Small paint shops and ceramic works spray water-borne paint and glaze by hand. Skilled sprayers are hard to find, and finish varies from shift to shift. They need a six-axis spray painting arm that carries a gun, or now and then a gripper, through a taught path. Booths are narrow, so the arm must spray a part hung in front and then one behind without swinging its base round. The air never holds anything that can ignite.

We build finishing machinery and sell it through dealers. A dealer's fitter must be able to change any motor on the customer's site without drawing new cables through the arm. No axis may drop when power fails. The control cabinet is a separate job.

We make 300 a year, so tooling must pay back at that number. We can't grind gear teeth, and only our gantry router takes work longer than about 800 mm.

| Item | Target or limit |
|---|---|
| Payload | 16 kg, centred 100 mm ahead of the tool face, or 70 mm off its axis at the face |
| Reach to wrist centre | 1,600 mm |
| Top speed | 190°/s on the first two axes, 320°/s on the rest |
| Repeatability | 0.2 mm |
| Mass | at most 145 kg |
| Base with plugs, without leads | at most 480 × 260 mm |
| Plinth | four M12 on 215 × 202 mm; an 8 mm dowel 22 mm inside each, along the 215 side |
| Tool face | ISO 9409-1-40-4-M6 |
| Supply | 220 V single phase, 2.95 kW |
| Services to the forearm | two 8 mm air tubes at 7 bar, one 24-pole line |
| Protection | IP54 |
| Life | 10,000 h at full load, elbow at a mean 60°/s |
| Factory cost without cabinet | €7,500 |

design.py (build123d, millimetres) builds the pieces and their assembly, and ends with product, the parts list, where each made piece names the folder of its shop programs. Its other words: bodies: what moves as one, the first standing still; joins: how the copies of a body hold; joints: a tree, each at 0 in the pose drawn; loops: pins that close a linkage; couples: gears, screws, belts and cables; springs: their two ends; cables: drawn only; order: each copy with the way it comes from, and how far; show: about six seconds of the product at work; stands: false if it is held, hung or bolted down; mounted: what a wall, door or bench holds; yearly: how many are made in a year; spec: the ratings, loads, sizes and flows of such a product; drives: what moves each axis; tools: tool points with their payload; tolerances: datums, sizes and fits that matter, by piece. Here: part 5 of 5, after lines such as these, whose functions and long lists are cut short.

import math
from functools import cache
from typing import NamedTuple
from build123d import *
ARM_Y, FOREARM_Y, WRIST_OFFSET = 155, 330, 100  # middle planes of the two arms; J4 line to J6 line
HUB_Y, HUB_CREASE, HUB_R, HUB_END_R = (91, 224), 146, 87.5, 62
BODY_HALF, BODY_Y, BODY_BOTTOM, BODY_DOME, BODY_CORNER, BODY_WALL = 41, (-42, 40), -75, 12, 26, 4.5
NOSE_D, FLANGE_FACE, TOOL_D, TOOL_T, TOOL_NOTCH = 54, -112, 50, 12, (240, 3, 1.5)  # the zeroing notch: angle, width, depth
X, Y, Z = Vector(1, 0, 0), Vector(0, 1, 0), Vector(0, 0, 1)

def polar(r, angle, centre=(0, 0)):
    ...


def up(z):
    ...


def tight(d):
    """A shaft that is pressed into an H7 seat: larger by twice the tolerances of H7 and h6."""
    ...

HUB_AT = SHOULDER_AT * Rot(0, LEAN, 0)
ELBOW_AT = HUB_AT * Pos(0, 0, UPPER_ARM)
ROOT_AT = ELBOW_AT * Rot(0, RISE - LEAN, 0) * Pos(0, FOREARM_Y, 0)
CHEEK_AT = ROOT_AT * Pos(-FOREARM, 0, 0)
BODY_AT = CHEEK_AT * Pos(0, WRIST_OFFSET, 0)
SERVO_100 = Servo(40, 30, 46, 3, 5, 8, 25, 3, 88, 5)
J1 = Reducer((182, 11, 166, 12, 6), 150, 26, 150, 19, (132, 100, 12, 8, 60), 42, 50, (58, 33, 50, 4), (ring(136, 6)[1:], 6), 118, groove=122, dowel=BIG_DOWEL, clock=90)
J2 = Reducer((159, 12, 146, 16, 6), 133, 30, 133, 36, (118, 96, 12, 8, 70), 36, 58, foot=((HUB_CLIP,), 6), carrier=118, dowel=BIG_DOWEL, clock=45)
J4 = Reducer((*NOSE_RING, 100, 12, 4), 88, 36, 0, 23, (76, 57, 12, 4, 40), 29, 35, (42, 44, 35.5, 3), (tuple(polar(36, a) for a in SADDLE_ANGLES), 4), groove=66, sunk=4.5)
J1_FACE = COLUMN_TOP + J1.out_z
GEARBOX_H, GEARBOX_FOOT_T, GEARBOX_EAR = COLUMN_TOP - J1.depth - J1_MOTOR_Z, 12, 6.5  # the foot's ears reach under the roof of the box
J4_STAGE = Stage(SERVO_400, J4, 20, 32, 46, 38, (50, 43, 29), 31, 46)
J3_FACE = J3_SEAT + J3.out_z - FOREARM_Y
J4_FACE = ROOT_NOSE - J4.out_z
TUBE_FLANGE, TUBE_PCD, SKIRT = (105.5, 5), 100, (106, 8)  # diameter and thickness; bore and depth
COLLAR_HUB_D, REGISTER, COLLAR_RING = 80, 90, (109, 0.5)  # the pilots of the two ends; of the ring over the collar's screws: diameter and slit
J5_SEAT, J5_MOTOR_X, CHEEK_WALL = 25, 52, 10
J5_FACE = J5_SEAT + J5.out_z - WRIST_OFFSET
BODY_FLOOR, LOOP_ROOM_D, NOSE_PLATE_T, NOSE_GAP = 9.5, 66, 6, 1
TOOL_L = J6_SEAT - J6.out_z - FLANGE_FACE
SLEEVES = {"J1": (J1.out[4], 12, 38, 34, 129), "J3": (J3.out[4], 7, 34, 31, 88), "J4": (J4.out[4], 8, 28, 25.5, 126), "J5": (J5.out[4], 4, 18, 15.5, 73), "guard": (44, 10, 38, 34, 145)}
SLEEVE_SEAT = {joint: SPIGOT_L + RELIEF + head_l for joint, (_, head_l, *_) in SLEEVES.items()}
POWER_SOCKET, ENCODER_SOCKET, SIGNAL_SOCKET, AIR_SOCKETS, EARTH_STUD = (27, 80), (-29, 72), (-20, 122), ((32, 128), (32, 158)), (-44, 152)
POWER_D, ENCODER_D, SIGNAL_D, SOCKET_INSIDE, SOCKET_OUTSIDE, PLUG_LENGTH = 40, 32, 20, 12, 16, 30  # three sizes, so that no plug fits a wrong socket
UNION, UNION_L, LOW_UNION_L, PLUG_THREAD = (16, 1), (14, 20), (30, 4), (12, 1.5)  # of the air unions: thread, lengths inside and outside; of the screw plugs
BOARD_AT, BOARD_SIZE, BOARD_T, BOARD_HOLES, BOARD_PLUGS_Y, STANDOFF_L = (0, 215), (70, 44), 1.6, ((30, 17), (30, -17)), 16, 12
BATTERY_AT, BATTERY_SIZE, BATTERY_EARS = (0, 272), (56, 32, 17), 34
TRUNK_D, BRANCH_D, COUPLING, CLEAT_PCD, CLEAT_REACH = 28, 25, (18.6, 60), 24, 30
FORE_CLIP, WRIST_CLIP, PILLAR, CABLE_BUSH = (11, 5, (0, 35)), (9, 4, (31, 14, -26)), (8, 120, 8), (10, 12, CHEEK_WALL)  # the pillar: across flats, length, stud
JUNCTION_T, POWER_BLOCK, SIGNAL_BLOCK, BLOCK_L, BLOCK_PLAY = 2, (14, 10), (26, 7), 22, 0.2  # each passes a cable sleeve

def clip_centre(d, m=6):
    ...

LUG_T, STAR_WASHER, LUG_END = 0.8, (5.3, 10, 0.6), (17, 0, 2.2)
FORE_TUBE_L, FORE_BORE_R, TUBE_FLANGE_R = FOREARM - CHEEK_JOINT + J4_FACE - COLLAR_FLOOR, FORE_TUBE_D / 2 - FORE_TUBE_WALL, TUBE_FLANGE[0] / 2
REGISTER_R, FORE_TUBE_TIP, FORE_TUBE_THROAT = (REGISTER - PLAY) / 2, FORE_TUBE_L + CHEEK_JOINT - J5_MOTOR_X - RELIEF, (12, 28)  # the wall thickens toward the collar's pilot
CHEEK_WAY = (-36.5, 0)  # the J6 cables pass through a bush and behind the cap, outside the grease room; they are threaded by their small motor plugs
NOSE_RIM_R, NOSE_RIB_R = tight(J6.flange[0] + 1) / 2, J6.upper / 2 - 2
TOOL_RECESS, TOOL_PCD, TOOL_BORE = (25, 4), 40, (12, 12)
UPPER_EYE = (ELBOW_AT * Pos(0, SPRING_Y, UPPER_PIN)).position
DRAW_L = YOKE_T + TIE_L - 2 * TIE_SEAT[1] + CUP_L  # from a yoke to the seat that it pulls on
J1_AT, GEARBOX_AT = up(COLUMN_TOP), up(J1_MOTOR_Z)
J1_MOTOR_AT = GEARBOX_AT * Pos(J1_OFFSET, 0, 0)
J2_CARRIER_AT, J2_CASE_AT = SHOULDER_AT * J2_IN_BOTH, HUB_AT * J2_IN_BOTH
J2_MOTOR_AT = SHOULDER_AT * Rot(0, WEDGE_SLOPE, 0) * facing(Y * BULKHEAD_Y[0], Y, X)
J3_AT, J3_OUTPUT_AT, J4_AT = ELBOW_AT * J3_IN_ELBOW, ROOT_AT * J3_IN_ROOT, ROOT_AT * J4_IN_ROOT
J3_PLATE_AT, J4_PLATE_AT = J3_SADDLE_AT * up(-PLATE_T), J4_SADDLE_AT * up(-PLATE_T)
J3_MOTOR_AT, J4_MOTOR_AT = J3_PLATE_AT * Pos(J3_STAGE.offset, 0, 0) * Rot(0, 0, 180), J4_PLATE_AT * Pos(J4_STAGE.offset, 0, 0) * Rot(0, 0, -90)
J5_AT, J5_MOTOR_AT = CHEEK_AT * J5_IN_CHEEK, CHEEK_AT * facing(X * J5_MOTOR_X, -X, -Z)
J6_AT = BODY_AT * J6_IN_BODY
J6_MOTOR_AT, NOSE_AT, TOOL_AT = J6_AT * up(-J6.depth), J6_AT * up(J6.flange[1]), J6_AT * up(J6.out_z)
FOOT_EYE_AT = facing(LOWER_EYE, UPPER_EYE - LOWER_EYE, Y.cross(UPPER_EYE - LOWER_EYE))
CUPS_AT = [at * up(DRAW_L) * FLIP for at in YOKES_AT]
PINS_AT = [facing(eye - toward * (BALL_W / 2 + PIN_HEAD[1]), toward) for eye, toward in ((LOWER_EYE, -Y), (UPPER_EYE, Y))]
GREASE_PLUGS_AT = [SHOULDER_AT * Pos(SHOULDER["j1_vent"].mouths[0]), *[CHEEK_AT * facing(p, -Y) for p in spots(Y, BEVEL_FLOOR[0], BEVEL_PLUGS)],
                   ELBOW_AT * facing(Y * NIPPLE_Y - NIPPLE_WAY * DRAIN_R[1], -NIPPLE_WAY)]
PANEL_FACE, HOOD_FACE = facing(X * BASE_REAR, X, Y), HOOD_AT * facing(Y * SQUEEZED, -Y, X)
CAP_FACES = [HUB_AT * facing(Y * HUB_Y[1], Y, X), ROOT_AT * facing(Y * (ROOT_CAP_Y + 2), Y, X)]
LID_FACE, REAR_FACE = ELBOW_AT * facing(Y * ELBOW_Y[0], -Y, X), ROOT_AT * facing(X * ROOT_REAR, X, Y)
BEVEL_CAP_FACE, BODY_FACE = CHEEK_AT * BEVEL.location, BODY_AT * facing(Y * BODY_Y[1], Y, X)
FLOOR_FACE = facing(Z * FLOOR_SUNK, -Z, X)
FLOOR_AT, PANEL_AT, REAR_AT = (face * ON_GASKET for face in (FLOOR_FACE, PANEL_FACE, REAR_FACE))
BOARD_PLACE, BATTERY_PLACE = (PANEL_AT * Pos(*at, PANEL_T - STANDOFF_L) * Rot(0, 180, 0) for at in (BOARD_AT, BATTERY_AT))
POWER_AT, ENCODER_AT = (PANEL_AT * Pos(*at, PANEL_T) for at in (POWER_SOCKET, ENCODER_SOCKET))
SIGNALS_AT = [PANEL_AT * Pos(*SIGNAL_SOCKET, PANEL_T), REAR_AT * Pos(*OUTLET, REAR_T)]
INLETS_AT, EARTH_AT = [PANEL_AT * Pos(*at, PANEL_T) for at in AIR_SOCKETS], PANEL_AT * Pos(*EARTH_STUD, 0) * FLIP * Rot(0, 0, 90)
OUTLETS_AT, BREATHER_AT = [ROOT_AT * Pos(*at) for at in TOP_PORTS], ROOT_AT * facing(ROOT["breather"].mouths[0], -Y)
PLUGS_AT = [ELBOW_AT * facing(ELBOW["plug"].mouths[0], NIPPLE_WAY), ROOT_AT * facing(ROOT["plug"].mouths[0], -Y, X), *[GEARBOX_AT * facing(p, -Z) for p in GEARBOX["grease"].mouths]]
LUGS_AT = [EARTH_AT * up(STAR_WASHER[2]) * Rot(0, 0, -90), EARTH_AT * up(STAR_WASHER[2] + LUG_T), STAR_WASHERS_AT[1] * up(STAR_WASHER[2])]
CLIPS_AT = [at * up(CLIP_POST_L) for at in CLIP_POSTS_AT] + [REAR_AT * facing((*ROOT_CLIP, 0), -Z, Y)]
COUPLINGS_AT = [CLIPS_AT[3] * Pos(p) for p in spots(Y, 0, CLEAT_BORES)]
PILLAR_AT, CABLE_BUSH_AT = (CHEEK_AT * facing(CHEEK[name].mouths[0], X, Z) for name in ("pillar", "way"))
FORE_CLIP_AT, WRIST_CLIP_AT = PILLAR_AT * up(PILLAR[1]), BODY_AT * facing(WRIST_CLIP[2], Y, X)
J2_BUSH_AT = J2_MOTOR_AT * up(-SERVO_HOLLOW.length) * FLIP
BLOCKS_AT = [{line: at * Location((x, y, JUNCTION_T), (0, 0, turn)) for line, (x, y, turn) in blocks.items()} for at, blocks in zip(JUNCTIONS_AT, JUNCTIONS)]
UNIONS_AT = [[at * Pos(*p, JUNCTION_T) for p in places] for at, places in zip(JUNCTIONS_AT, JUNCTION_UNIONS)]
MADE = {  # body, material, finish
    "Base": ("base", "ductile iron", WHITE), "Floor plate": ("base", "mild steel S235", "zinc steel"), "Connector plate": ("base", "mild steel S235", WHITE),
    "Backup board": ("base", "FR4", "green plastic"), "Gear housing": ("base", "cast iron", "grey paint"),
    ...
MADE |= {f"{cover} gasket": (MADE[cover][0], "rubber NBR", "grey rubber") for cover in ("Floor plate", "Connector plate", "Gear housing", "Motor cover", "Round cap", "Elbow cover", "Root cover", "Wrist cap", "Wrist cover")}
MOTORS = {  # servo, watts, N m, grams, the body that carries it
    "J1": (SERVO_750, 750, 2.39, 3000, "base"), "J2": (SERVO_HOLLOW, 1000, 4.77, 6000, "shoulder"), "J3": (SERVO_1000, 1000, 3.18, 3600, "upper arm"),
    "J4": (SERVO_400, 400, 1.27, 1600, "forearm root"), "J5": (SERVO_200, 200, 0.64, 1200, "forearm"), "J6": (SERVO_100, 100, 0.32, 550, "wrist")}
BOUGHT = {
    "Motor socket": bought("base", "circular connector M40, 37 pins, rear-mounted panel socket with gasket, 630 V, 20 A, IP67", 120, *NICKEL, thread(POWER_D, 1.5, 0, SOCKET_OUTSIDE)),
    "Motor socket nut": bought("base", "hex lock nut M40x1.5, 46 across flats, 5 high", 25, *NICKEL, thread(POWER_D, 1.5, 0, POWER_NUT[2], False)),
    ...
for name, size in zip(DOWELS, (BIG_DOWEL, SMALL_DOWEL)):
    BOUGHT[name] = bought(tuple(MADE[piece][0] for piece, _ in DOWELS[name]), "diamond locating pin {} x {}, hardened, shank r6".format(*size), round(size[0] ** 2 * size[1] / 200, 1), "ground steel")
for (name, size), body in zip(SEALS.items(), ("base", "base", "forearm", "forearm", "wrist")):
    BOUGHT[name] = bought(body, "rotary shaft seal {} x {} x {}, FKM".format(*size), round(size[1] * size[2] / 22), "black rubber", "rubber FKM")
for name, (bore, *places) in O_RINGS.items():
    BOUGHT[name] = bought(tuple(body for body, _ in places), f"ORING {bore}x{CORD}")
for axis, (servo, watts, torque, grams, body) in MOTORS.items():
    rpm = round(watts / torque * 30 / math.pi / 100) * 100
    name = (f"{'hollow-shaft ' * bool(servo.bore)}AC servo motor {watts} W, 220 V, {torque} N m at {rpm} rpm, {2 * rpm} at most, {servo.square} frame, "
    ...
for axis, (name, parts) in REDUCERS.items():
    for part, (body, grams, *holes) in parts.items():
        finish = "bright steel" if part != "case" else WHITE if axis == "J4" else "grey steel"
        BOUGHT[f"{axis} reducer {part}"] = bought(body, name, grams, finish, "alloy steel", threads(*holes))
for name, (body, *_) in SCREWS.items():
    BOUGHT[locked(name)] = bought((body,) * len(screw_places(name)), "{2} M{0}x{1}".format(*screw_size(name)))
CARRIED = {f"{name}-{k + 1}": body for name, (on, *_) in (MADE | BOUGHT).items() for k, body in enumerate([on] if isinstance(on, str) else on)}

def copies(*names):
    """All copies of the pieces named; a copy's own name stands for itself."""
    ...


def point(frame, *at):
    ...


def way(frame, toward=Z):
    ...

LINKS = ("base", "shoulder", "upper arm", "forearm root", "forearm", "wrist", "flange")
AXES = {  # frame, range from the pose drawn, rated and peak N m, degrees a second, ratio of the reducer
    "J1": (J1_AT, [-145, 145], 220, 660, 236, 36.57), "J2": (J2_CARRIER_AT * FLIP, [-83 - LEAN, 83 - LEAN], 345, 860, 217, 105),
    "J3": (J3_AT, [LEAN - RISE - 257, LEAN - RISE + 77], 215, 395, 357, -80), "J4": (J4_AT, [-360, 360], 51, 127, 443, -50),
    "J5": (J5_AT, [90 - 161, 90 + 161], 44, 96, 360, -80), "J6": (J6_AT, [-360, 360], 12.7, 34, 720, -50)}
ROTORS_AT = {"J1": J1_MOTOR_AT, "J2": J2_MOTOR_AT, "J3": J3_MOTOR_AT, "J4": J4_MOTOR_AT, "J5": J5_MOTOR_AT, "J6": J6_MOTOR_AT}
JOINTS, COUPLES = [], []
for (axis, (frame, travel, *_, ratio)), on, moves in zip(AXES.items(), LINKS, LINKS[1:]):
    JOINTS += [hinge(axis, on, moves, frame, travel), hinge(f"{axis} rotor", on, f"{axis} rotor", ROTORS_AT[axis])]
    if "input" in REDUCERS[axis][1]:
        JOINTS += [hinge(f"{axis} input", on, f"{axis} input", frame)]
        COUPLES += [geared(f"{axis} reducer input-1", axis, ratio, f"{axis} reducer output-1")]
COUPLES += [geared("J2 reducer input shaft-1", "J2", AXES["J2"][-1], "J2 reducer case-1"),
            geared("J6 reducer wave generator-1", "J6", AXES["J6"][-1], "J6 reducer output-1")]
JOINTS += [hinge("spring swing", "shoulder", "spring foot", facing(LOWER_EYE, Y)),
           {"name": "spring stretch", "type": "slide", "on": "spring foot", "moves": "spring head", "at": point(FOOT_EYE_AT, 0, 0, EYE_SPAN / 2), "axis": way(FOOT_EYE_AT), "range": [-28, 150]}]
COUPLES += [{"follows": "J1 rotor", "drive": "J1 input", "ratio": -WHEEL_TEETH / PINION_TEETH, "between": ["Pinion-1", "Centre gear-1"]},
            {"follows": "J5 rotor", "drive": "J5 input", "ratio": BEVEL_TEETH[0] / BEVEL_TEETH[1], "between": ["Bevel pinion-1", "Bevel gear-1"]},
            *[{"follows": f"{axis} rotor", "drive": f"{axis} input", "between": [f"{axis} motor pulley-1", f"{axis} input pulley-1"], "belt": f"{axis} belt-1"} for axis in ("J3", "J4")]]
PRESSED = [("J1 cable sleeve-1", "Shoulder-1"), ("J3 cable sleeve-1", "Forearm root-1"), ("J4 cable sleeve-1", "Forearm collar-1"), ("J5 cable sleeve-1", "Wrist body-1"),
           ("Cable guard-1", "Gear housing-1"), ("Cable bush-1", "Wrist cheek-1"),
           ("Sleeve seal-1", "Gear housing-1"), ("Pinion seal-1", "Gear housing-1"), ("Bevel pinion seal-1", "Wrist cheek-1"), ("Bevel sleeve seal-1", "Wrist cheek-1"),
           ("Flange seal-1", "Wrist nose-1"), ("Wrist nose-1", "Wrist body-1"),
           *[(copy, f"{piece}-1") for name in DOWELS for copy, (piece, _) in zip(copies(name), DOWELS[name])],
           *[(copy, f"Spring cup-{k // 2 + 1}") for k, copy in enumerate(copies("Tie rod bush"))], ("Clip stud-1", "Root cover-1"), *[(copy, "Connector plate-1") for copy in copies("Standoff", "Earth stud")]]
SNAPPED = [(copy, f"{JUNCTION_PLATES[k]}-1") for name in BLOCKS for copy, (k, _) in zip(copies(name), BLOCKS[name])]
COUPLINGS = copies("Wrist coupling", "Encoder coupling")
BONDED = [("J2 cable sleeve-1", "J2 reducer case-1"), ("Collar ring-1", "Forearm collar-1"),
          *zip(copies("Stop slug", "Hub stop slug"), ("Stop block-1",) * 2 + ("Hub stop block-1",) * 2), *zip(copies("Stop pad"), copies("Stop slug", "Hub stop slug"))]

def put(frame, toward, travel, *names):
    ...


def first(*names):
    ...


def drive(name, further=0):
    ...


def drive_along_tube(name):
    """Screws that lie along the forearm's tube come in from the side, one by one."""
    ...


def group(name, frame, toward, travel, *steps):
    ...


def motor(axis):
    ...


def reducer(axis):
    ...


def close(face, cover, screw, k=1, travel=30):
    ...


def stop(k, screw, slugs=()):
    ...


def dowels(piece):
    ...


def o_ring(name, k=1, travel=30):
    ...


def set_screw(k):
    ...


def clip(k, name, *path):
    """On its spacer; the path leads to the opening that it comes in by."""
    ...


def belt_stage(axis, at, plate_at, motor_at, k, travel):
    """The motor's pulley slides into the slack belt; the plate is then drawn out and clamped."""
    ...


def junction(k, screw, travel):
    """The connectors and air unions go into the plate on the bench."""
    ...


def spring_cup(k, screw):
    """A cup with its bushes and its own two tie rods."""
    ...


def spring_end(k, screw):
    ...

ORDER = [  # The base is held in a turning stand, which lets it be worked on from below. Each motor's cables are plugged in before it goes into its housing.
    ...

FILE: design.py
    *group("J1 drive", J1_AT, -Z, 400, first("Gear housing"), put(J1_AT, Z, 70, "Sleeve seal"), put(J1_AT, -Z, 20, "Pinion seal"), put(J1_AT, Z, 20, "Gear housing gasket"), put(J1_AT, -Z, 15, "Screw plug-3", "Screw plug-4"),
           put(J1_AT, -Z, 15, "Cable guard"), *group("J1 motor", J1_AT, -Z, 210, first(*motor("J1")), put(J1_AT, Z, 40, "Pinion"), drive("Pinion screw")), drive("J1 motor screw")),
    drive("Gear housing screw"), o_ring("J2 spigot O-ring", 1, 50),
    *group("upper arm", J2_CASE_AT, -Z, 60, first("Upper arm"), *dowels("Upper arm"), o_ring("J2 case O-ring"), put(J2_CASE_AT, Z, 40, *reducer("J2")), drive("J2 case screw"), *stop(2, "Hub stop screw", (2, 3)),
           put(PLUGS_AT[0], Z, 25, "Screw plug-1"), put(GREASE_PLUGS_AT[3], Z, 20, "Grease plug, thread lock-4")),
    # Once the harness is unplugged at the junction plates, the J2 motor slides off over its end, and so does the J3 belt
    drive("J2 carrier screw"), put(J2_MOTOR_AT, -Z, 220, "J2 cable sleeve"), put(J2_MOTOR_AT, -Z, 245, *motor("J2")), drive("J2 motor screw"),
    *clip(1, "Trunk clip-2", Vector(20, 45, 0), Z * 130), put(J2_BUSH_AT, Z, 20, "J2 sleeve bush"), *junction(0, "Shoulder junction screw", 45),
    o_ring("J3 seat O-ring", 1, 50), *belt_stage("J3", J3_AT, J3_PLATE_AT, J3_MOTOR_AT, 0, 170), *junction(1, "Elbow junction screw", 120),
    *group("forearm root", J3_AT, Z, 100, first("Forearm root"), put(J3_AT, -Z, 25, "J3 cable sleeve"), *dowels("Forearm root"), put(PLUGS_AT[1], Z, 15, "Screw plug-2"),
           put(BREATHER_AT, Z, 20, "Breather"), put(ROOT_AT, Z, 30, "Low air fitting")), drive("J3 output screw"),
    *belt_stage("J4", J4_AT, J4_PLATE_AT, J4_MOTOR_AT, 1, 210),
    *group("collar", J4_AT, Z, 125, first("Forearm collar"), put(J4_AT, -Z, 20, "J4 cable sleeve"), *dowels("Forearm collar")), drive("J4 output screw"),

    # The wrist's cables lie coiled in the tube, so that the cheek can be drawn off until its clip and its motor's plugs are free; their couplings pass through the J4 sleeve
    *group("forearm", J4_AT, Z, 25, first("Forearm tube"), o_ring("Collar O-ring"),
           *group("cheek", J4_AT, Z, 150, first("Wrist cheek"), *dowels("Wrist cheek"), put(CABLE_BUSH_AT, Z, 20, "Cable bush"), put(J5_MOTOR_AT, -Z, 20, "Bevel pinion seal"), put(J5_AT, Z, 60, "Bevel sleeve seal"),
                  o_ring("Cheek O-ring"), o_ring("Wrist case O-ring", 1, 40),
                  *group("J5 reducer", J5_AT, Z, 60, first(*reducer("J5")), put(J5_AT, -Z, 15, "Bevel gear"), drive("Bevel gear screw")), drive("J5 case screw"),
                  *group("J5 motor", J5_MOTOR_AT, -Z, 60, first(*motor("J5")), put(J5_MOTOR_AT, Z, 25, "Bevel pinion"), set_screw(2)), drive("J5 motor screw"),
                  put(PILLAR_AT, Z, 15, "Clip pillar, thread lock"), put(PILLAR_AT, Z, 15, "Forearm clip"), drive("Forearm clip screw"),
                  put(J5_AT, -Z, 45, *copies("Grease plug, thread lock")[1:3])), *drive_along_tube("Wrist screw")),
    *drive_along_tube("Collar screw"), {"put": ["Collar ring-1"], "in_place": "opened"}, o_ring("Wrist output O-ring"),
    *group("wrist", J5_AT, Z, 80, first("Wrist body"), put(J5_AT, -Z, 40, "J5 cable sleeve"), *dowels("Wrist body")), drive("J5 output screw"),
    *group("J6 drive", J6_AT, Z, 125, first(*reducer("J6")[:2]),
           *group("J6 motor", J6_AT, -Z, 35, first(*motor("J6")), put(J6_AT, Z, 30, "J6 reducer wave generator"), set_screw(3)), drive("J6 motor screw")),
    drive("J6 case screw"), put(WRIST_CLIP_AT, Z, 35, "Wrist clip"), drive("Wrist clip screw", 25), *group("nose", J6_AT, Z, 25, first("Wrist nose"), put(J6_AT, Z, 10, "Flange seal")),
    *group("flange", J6_AT, Z, 30, first("Tool flange"), *dowels("Tool flange")), drive("J6 output screw"),
    *group("spring", FOOT_EYE_AT, -X, 90, *spring_cup(1, "Lower cup screw"), put(FOOT_EYE_AT, Z, DRAW_L, "Balance spring"),
           *group("upper cup", FOOT_EYE_AT, Z, DRAW_L, *spring_cup(0, "Upper cup screw")), *spring_end(0, "Foot yoke screw"), *spring_end(1, "Head yoke screw")),
    put(PINS_AT[0], -Z, 45, "Spring pin-1"), set_screw(4), put(PINS_AT[1], -Z, 45, "Spring pin-2"), set_screw(5),
    *clip(0, "Trunk clip-1", Z * 10, Y * -150), *clip(2, "Hub clip-1", Vector(-10, 20, 0), Z * 80),
    put(J1_AT, Z, 30, "Earth lock washer-2"), put(J1_AT, Z, 30, "Earth terminal-3"), drive("Earth screw", 40),
    *close(BODY_FACE, "Wrist cover", "Wrist cover screw"), *close(BEVEL_CAP_FACE, "Wrist cap", "Wrist cap screw"), *close(CAP_FACES[1], "Round cap", "Root cap screw", 2),
    put(REAR_FACE, Z, 20, "Root cover gasket"), *group("root cover", REAR_FACE, Z, 55, first("Root cover"), put(REAR_FACE, -Z, 25, "Signal socket-2"), put(REAR_FACE, Z, 20, "Signal socket nut-2"),
           put(REAR_FACE, Z, 20, "Clip stud"), put(REAR_FACE, -Z, 20, "Coupling clip"), *[put(REAR_FACE, X, 70, copy) for copy in COUPLINGS],
           put(REAR_FACE, -Z, 20, "Clip washer-4"), put(REAR_FACE, -Z, 20, "Clip nut")),
    drive("Root cover screw"), put(REAR_FACE, Z, 15, "Signal socket cap"), *close(LID_FACE, "Elbow cover", "Elbow cover screw"), *close(CAP_FACES[0], "Round cap", "Hub cap screw"), *close(HOOD_FACE, "Motor cover", "Motor cover screw", 1, 130),
    put(PANEL_FACE, Z, 20, "Connector plate gasket"),
    *group("connector plate", PANEL_FACE, Z, 40, first("Connector plate"), put(PANEL_FACE, Z, 20, "Standoff", "Earth stud"),
           *[put(PANEL_FACE, -Z, 20, name) for name in ("Earth lock washer-1", "Earth terminal-1", "Earth terminal-2", "Earth nut")],
           put(PANEL_FACE, -Z, 25, "Motor socket", "Encoder socket", "Signal socket-1"), put(PANEL_FACE, Z, 20, "Motor socket nut", "Encoder socket nut", "Signal socket nut-1"),
           put(PANEL_FACE, Z, 20, *copies("Air fitting")[:2]), put(PANEL_FACE, -Z, 20, *copies("Air fitting nut")[:2]),
           put(PANEL_FACE, -Z, 20, "Backup board", "Encoder battery"), drive("Board screw"), drive("Battery screw")),
    drive("Connector plate screw"), put(PANEL_FACE, Z, 20, "Motor cable plug", "Encoder cable plug", "Signal cable plug"), *close(FLOOR_FACE, "Floor plate", "Floor plate screw")]


# ---- Harness. Torsion cables for 360 degrees a metre, greased, laid loose between clips and connectors, and untwisted at the middle of each joint's range
def waypoint(body, frame, at, toward):
    return [body, point(frame, *at), way(frame, Vector(toward).normalized())]


FLOOR = Location()
SERVICE_COIL, TURN_ROOM = (28, 72, 3), (47, 62)  # in the forearm: radius, pitch, whole turns; the room for a half turn in front of each junction
COIL_END = J5_MOTOR_X + PILLAR[1] + clip_centre(*FORE_CLIP[:2]).Z + SERVICE_COIL[1] / 4
SLACK_Y = J5_FACE + BODY_FLOOR + 4.5
# Stations: body, frame, place, direction, and the way across in which the lanes are counted
THROUGH_J1 = [("base", CLIPS_AT[0], clip_centre(TRUNK_D), Y, X), ("base", FLOOR, (66, 0, 82), -X, Y), ("base", FLOOR, (0, 0, 150), Z, Y),
              ("shoulder", FLOOR, (0, 0, J1_FACE + 12), Z, Y), ("shoulder", CLIPS_AT[1], clip_centre(TRUNK_D), Y, -Z)]
BESIDE_J2 = [("shoulder", J2_MOTOR_AT, (88, 0, -96), -Z, -X)]
THROUGH_J2 = [("shoulder", J2_MOTOR_AT, (0, 0, -200), Z, X), ("upper arm", HUB_AT, (0, HUB_Y[0] + J2.depth + 26, 0), Y, X), ("upper arm", CLIPS_AT[2], clip_centre(BRANCH_D), -Y, X),
              ("upper arm", HUB_AT, (0, ARM_Y, 190), Z, X), ("upper arm", ELBOW_AT, (-10, ARM_Y + 16, -220), Z, X)]
THROUGH_J3 = [("upper arm", ELBOW_AT, (38, 108, -6), Y, X), ("upper arm", ELBOW_AT, (0, 186, 0), Y, X), ("forearm root", ROOT_AT, (0, J3_FACE + 11, 0), Y, X)]
THROUGH_J4 = [("forearm root", ROOT_AT, (-66, 0, 0), -X, Y), ("forearm", ROOT_AT, (J4_FACE - 11, 0, 0), -X, Y),
              *[("forearm", CHEEK_AT * Rot(a, 0, 0), (COIL_END - SERVICE_COIL[1] * a / 360, SERVICE_COIL[0], 0), (-SERVICE_COIL[1], 0, 2 * math.pi * SERVICE_COIL[0]), Y)
                for a in range(-360 * SERVICE_COIL[2], 1, 90)], ("forearm", FORE_CLIP_AT, clip_centre(*FORE_CLIP[:2]), Y, X)]
THROUGH_J5 = [("forearm", CHEEK_AT, (174, -27, 15), (-0.45, -0.65, -0.6), (0, -0.7, 0.7)), *[("forearm", CHEEK_AT, (x, *CHEEK_WAY), -X, Z) for x in (140, 36)], ("forearm", CHEEK_AT, (0, -4, 0), Y, Z),
              ("wrist", BODY_AT, (-4, SLACK_Y - 15, 0), Y, Z),
              *[("wrist", BODY_AT, (x, SLACK_Y, z), toward, toward.cross(Y))  # a slack turn between the wall and the J6 motor
                for x, z, toward in ((11, 0, X), (28, -18, -Z), (0, -41, -X), (-30, -11, Z), (-30, BODY_DOME, Z), (0, BODY_DOME + 30, X), (30, BODY_DOME, -Z))],
              ("wrist", BODY_AT, (30, -13, -24), (0, 0.25, -1), X), ("wrist", BODY_AT, (27, 4.5, -43), (-0.3, 1, 0), X), ("wrist", WRIST_CLIP_AT, clip_centre(*WRIST_CLIP[:2]), -Y, X)]
LANES = {"J1": ((0, 18), (-12, 14)), "J2": (polar(10.6, 315), polar(12, 67)), "J3": (polar(8.2, 90), polar(9.8, 45)), "J4": (polar(9.8, 135), polar(9.8, 222)),
         "J5": ((2.3, -2.3), (-2.3, -2.3)), "J6": ((2.3, 2.3), (-2.3, 2.3)), "air": ((-8.5, 0), (8.5, 0)), "signal": (polar(8, 270),)}
ENCODER_PLACES = {"J3": -3, "J4": -10, "J5": 4.5, "J6": 9.5}  # along the connector that they share


def trunk(stations, lane):
    """One cable's place in the bundle."""
    points = []
    for body, frame, at, toward, side in stations:
        toward = Vector(toward).normalized()
        points.append(waypoint(body, frame, Vector(at) + Vector(side) * lane[0] + toward.cross(Vector(side)) * lane[1], toward))
    return points


def inlet(socket, lane=(0, 0), depth=SOCKET_INSIDE):
    return waypoint("base", socket, (lane[0] * 0.7, lane[1] * 0.7, -depth), -Z)


def plugged(axis, k, rear=False):
    return waypoint(MOTORS[axis][4], ROTORS_AT[axis], MOTORS[axis][0].socket(k, rear), Z if rear else -Z)


def cable(d, finish, *through):
    return {"d": d, "finish": finish, "through": list(through)}


def parting(junction, line, k):
    """The back and the front of a line's connector or air union."""
    if line == "air":
        return UNIONS_AT[junction][k] * up(-UNION_L[0]), UNIONS_AT[junction][k] * up(UNION_L[1])
    at = BLOCKS_AT[junction]["encoders"] * Pos(ENCODER_PLACES[line], 0, 0) if k else BLOCKS_AT[junction][line]
    return at * up(-JUNCTION_T - BLOCK_L), at * up(BLOCK_L)


def turned_back(junction, front, points):
    """Out of the front of a junction, and round a half turn into the bundle."""
    end, room = (front.inverse() * Pos(*points[0][1])).position, TURN_ROOM[junction]
    aside = Vector(end.X, end.Y, 0)
    leg = Z * max(room - aside.length / 2, 4)
    return [*[waypoint(points[0][0], front, at, toward) for at, toward in ((Z * 0, Z), (leg, Z), (aside / 2 + Z * room, aside), (aside + leg, -Z))], *points]


def main_runs(line, k, start):
    """From the base to the shoulder's junction, from there to the elbow's, and on through J3. The last run is left open; J3's own lines have the first two."""
    lane, air, side = LANES[line][k], line == "air", 2 * k - 1
    back, front = parting(0, line, k)
    beside = [waypoint("shoulder", J2_MOTOR_AT, (78, 16 * side + 4, -72), (-1, 0.6 * side - 0.2, -1.2)), waypoint("shoulder", back, (0, 0, -40), Z)] if air else trunk(BESIDE_J2, lane)
    runs = [[start, *trunk(THROUGH_J1, lane), *beside, waypoint("shoulder", back, (0, 0, 0), Z)], turned_back(0, front, trunk(THROUGH_J2, lane))]
    if line != "J3":
        (back, front), bend = parting(1, line, k), 26 if air else 14 if k else 21
        runs[1] += [waypoint("upper arm", back, (-4.5 * side * air, -bend, -bend), Y), waypoint("upper arm", back, (0, 0, 0), Z)]
        runs += [turned_back(1, front, trunk(THROUGH_J3, lane))]
    return runs


def ended(runs, *points):
    return [*runs[:-1], [*runs[-1], *points]]


def in_root(*stations):
    return [waypoint("forearm root", ROOT_AT, at, toward) for at, toward in stations]


def wrist_runs(axis, k, start):
    """Up to its coupling, and on from there through J4 to the forearm's clip. Each power cable has a coupling, and the encoders share one."""
    lane = LANES[axis][k]
    x, _, z = (ROOT_AT.inverse() * COUPLINGS_AT[2 if k else axis == "J6"]).position
    z, half, (a, b) = z + k * lane[1], COUPLING[1] / 2, lane
    return [*ended(main_runs(axis, k, start), *in_root(((8 + a, 0, z / 2 - b), (0.4, 1, z / 70)), ((x - 17, half + 17, z), X), ((x, half, z), -Y))),
            [*in_root(((x, -half, z), -Y), ((x - 16, -half - 15, z), (-1, 0.1, 0)), ((-5, a - 24, -24 - b), (-1, 0.5, 0.2))), *trunk(THROUGH_J4, lane)]]


def motor_runs(axis, k):
    """Power and brake (0) or encoder (1), from its socket in the base to its plug on the motor. The wrist's also part at couplings, so that the forearm comes off."""
    lane, side = LANES[axis][k], 1 - 2 * k
    start = inlet((POWER_AT, ENCODER_AT)[k], lane)
    if axis == "J1":
        return [[start, waypoint("base", J1_MOTOR_AT, (95, 9 * side, -170), (-1, 0, 0.3)), plugged(axis, k, True)]]
    if axis == "J2":
        return [[start, *trunk(THROUGH_J1, lane), waypoint("shoulder", J2_MOTOR_AT, (72, 6 * side - 5, -66), (-0.7, 0.2 * side + 0.15, -1)), plugged(axis, k)]]
    if axis == "J3":
        return ended(main_runs(axis, k, start), waypoint("upper arm", ELBOW_AT, (-20, 165 + 7 * k, -70), Z), waypoint("upper arm", ELBOW_AT, (-20, 165 + 7 * k, -20), Z),
                     waypoint("upper arm", ELBOW_AT, (-15 + 5 * k, 138, 9 + 6 * k), (0.2 + 0.2 * k, -1, 0.2 - 0.2 * k)), plugged(axis, k))
    if axis == "J4":
        return ended(main_runs(axis, k, start), *in_root(((32, -28, 6 - 2.5 * side), X), ((76 + 4 * side, -33, 27 + 2 * side), Z), ((56, -34.5, J4_STAGE.offset + 6.7 * side), -X)), plugged(axis, k, True))
    if axis == "J5":
        return ended(wrist_runs(axis, k, start), waypoint("forearm", CHEEK_AT, (190, -24 - 2.3 * side, -2), (0.1, 0, -1)), waypoint("forearm", CHEEK_AT, (178, -6 - 7 * side, -31), (-1, 0.7, -0.45)), plugged(axis, k, True))
    return ended(wrist_runs(axis, k, start), *trunk(THROUGH_J5, (2.15 * side, 0)), *[waypoint("wrist", J6_MOTOR_AT, SERVO_100.socket(1) + Z * 17, -Z)] * k, plugged(axis, k))


def lead(d, socket, *points):
    """It runs on to the cabinet; only its first stretch is drawn."""
    return cable(d, "light grey rubber", waypoint("base", socket, (0, 0, PLUG_LENGTH), Z), *[waypoint("base", socket, (0, rise, PLUG_LENGTH + run), (0, slope, 1)) for run, rise, slope in points])


AIR_ROUTES = ([((-37, -28, 17), (-1, -0.3, 0.7))], [((-2, 8, 2), (-0.35, 1, 0.05)), ((-38, 42, 18), (-1, 0.1, 0.6))])
CABLES = [
    *[cable(4 if k else 6.5 if MOTORS[axis][1] > 500 else 4.5, ("orange rubber", "green rubber")[k], *run) for axis in MOTORS for k in (0, 1) for run in motor_runs(axis, k)],
    *[cable(8, "blue plastic", *run) for k, route in enumerate(AIR_ROUTES)
      for run in ended(main_runs("air", k, inlet(INLETS_AT[k], depth=UNION_L[0])), *in_root(*route), waypoint("forearm root", OUTLETS_AT[k], (0, 0, -LOW_UNION_L[0]), Z))],
    *[cable(6, "grey rubber", *run)
      for run in ended(main_runs("signal", 0, inlet(SIGNALS_AT[0])), *in_root(((30, 22, 4), (1, 0.6, 0.1))), waypoint("forearm root", SIGNALS_AT[1], (0, 0, -SOCKET_INSIDE), Z))],
    *[cable(1.5, colour, waypoint("base", BATTERY_PLACE, (x, -BATTERY_SIZE[1] / 2, 14), -Y), waypoint("base", BOARD_PLACE, (x, BOARD_PLUGS_Y, BOARD_T + 6), -Z))
      for x, colour in ((-1, "red rubber"), (1, "black rubber"))],
    cable(4, "black rubber", waypoint("base", BOARD_PLACE, (0, -BOARD_PLUGS_Y, BOARD_T + 6), Z), waypoint("base", PANEL_AT, (6, 160, -40), -Y), waypoint("base", ENCODER_AT, (0, 11, -SOCKET_INSIDE), Z)),
    cable(3, "yellow rubber", inlet(POWER_AT, (-16, 12)), waypoint("base", PANEL_AT, (-12, 98, -32), (-1, 0.3, 0)), waypoint("base", PANEL_AT, (EARTH_STUD[0], 114, -14), (0, 1, 0.8)), waypoint("base", LUGS_AT[1], LUG_END, -X)),
    cable(3, "yellow rubber", waypoint("base", LUGS_AT[0], LUG_END, X), waypoint("base", FLOOR, (245, -10, 152), -X), waypoint("base", FLOOR, (180, -55, 60), -Z), waypoint("base", LUGS_AT[2], LUG_END, -X)),
    lead(13, ENCODER_AT, (20, -5, -0.2), (58, -7, -0.15), (103, -23, 0), (131, -14, 0.65)), lead(16, POWER_AT, (55, -11, -0.33), (93, -22, 0), (118, -13, 0.7)),
    lead(9, SIGNALS_AT[0], (20, -1, 0), (46, 1, 0.15))]


def held(*features):
    return {"features": [{"at": [r, 0, z], "size": size} for r, z, size in features]}


TOLERANCES = {f"{joint} cable sleeve": held((tight(head) / 2, head_l / 2, "h6")) for joint, (head, head_l, *_) in SLEEVES.items() if joint in AXES} | {
    "Forearm collar": held((J4.out[4] / 2, SLEEVE_SEAT["J4"] / 2, "H7")), "Forearm tube": held((COLLAR_HUB_D / 2, TUBE_FLANGE[1], "H7"), (REGISTER_R, FORE_TUBE_L + 1.5, "h6")),
    "Gear housing": held((J1.pilot / 2, GEARBOX_H + 1.5, "H7")), "Wrist nose": held((NOSE_RIM_R, NOSE_PLATE_T / 2, "h6")),
    "Tool flange": held((TOOL_D / 2, TOOL_L - TOOL_T / 2, "h8"), (TOOL_RECESS[0] / 2, TOOL_L - TOOL_RECESS[1] / 2, "H7"))}

product = {
    "name": "Six-axis spray painting arm",
    "yearly": 300,
    "pieces": {name: {"folder": name.lower().replace(" ", "_"), "material": material, "finish": finish} for name, (_, material, finish) in MADE.items()}
    | {name: entry for name, (_, entry) in BOUGHT.items()},
    "bodies": {body: [copy for copy in CARRIED if CARRIED[copy] == body] for body in dict.fromkeys((*LINKS, *CARRIED.values()))},
    "joins": [[*pair, "press"] for pair in PRESSED] + [[*pair, "glue"] for pair in BONDED] + [[*pair, "snap"] for pair in SNAPPED] + [[copy, "Coupling clip-1", "clamp"] for copy in COUPLINGS],
    "joints": JOINTS,
    "loops": [{"between": ["spring head", "upper arm"], "at": list(UPPER_EYE), "axis": [0, 1, 0]}],
    "couples": COUPLES,
    "springs": [{"copy": "Balance spring-1", "from": ["spring head", point(CUPS_AT[1], 0, 0, 0)], "to": ["spring foot", point(CUPS_AT[0], 0, 0, 0)]}],
    "drives": [{"joint": axis, "by": [f"{axis} motor stator-1", f"{axis} motor rotor-1"], "rated": rated, "peak": peak, "speed": speed, "brake": True}
               for axis, (_, _, rated, peak, speed, _) in AXES.items()],
    "tools": [{"on": "Tool flange-1", "at": point(BODY_AT, 0, 0, FLANGE_FACE), "payload_kg": 16}],
    # The cabinet, which is left out, takes 220 V, 13.4 A, single phase, through a 16 A breaker, and holds six servo drivers, a 24 V supply and the stop circuit.
    # The motors add up to 3,450 W; the controller keeps their sum under the 2,950 W that the supply gives.
    # DC link, 310 V: drivers J1 to J6 (peak 14, 17, 18, 8, 5 and 3 A) feed U, V, W and earth through the power lead, Motor socket-1 and one orange cable a motor.
    # 24 V, 3 A: six brake outputs, each a pair in its motor's orange cable. The stop buttons open the drivers' contactor and these outputs, and all brakes close.
    # 5 V, 0.15 A from each driver: its encoder and serial line, through the encoder lead, Encoder socket-1 and one green cable a motor.
    # 3.6 V, under 1 mA, from the battery through the backup board and Encoder socket-1: the encoders' turn counters while the power is off.
    # 24 V, 1 A, and user signals: the signal lead, Signal socket-1, the grey cable and Signal socket-2. The two blue tubes carry air at 7 bar.
    # The lines for J3 and beyond part at the shoulder's junction plate, those for J4 and beyond again at the elbow's, and those for the wrist at the couplings on the root cover.
    # Earth: the yellow wires join Motor socket-1 to the connector plate and the base; each other link is earthed by its motor's cable, through bare flanges.
    "cables": CABLES,
    "order": ORDER,
    "tolerances": TOLERANCES,
    "show": [{"move": {"J2": 8, "J3": -205, "J5": 80}, "seconds": 1.6},
             {"move": {"J1": -35, "J4": -25, "J6": 180}, "seconds": 0.6},
             {"move": {"J1": 35, "J4": 25, "J6": -180}, "seconds": 1.1},
             {"move": {"J2": 32, "J3": -200, "J5": 55}, "seconds": 0.5},
             {"move": {"J1": -35, "J4": -25, "J6": 180}, "seconds": 1.1},
             {"move": dict.fromkeys(AXES, 0), "seconds": 1.6}],
    "stands": False,
    "mounted": ["Base-1"],
    "spec": {"grams": 128000, "volts": 220, "watts": 2950, "ip": 54,
             "flows": [{"of": "air", "bar": 7, "in": point(a, 0, 0, 8), "out": point(b, 0, 0, 2), "bore": 5.5} for a, b in zip(INLETS_AT, OUTLETS_AT)]},
}
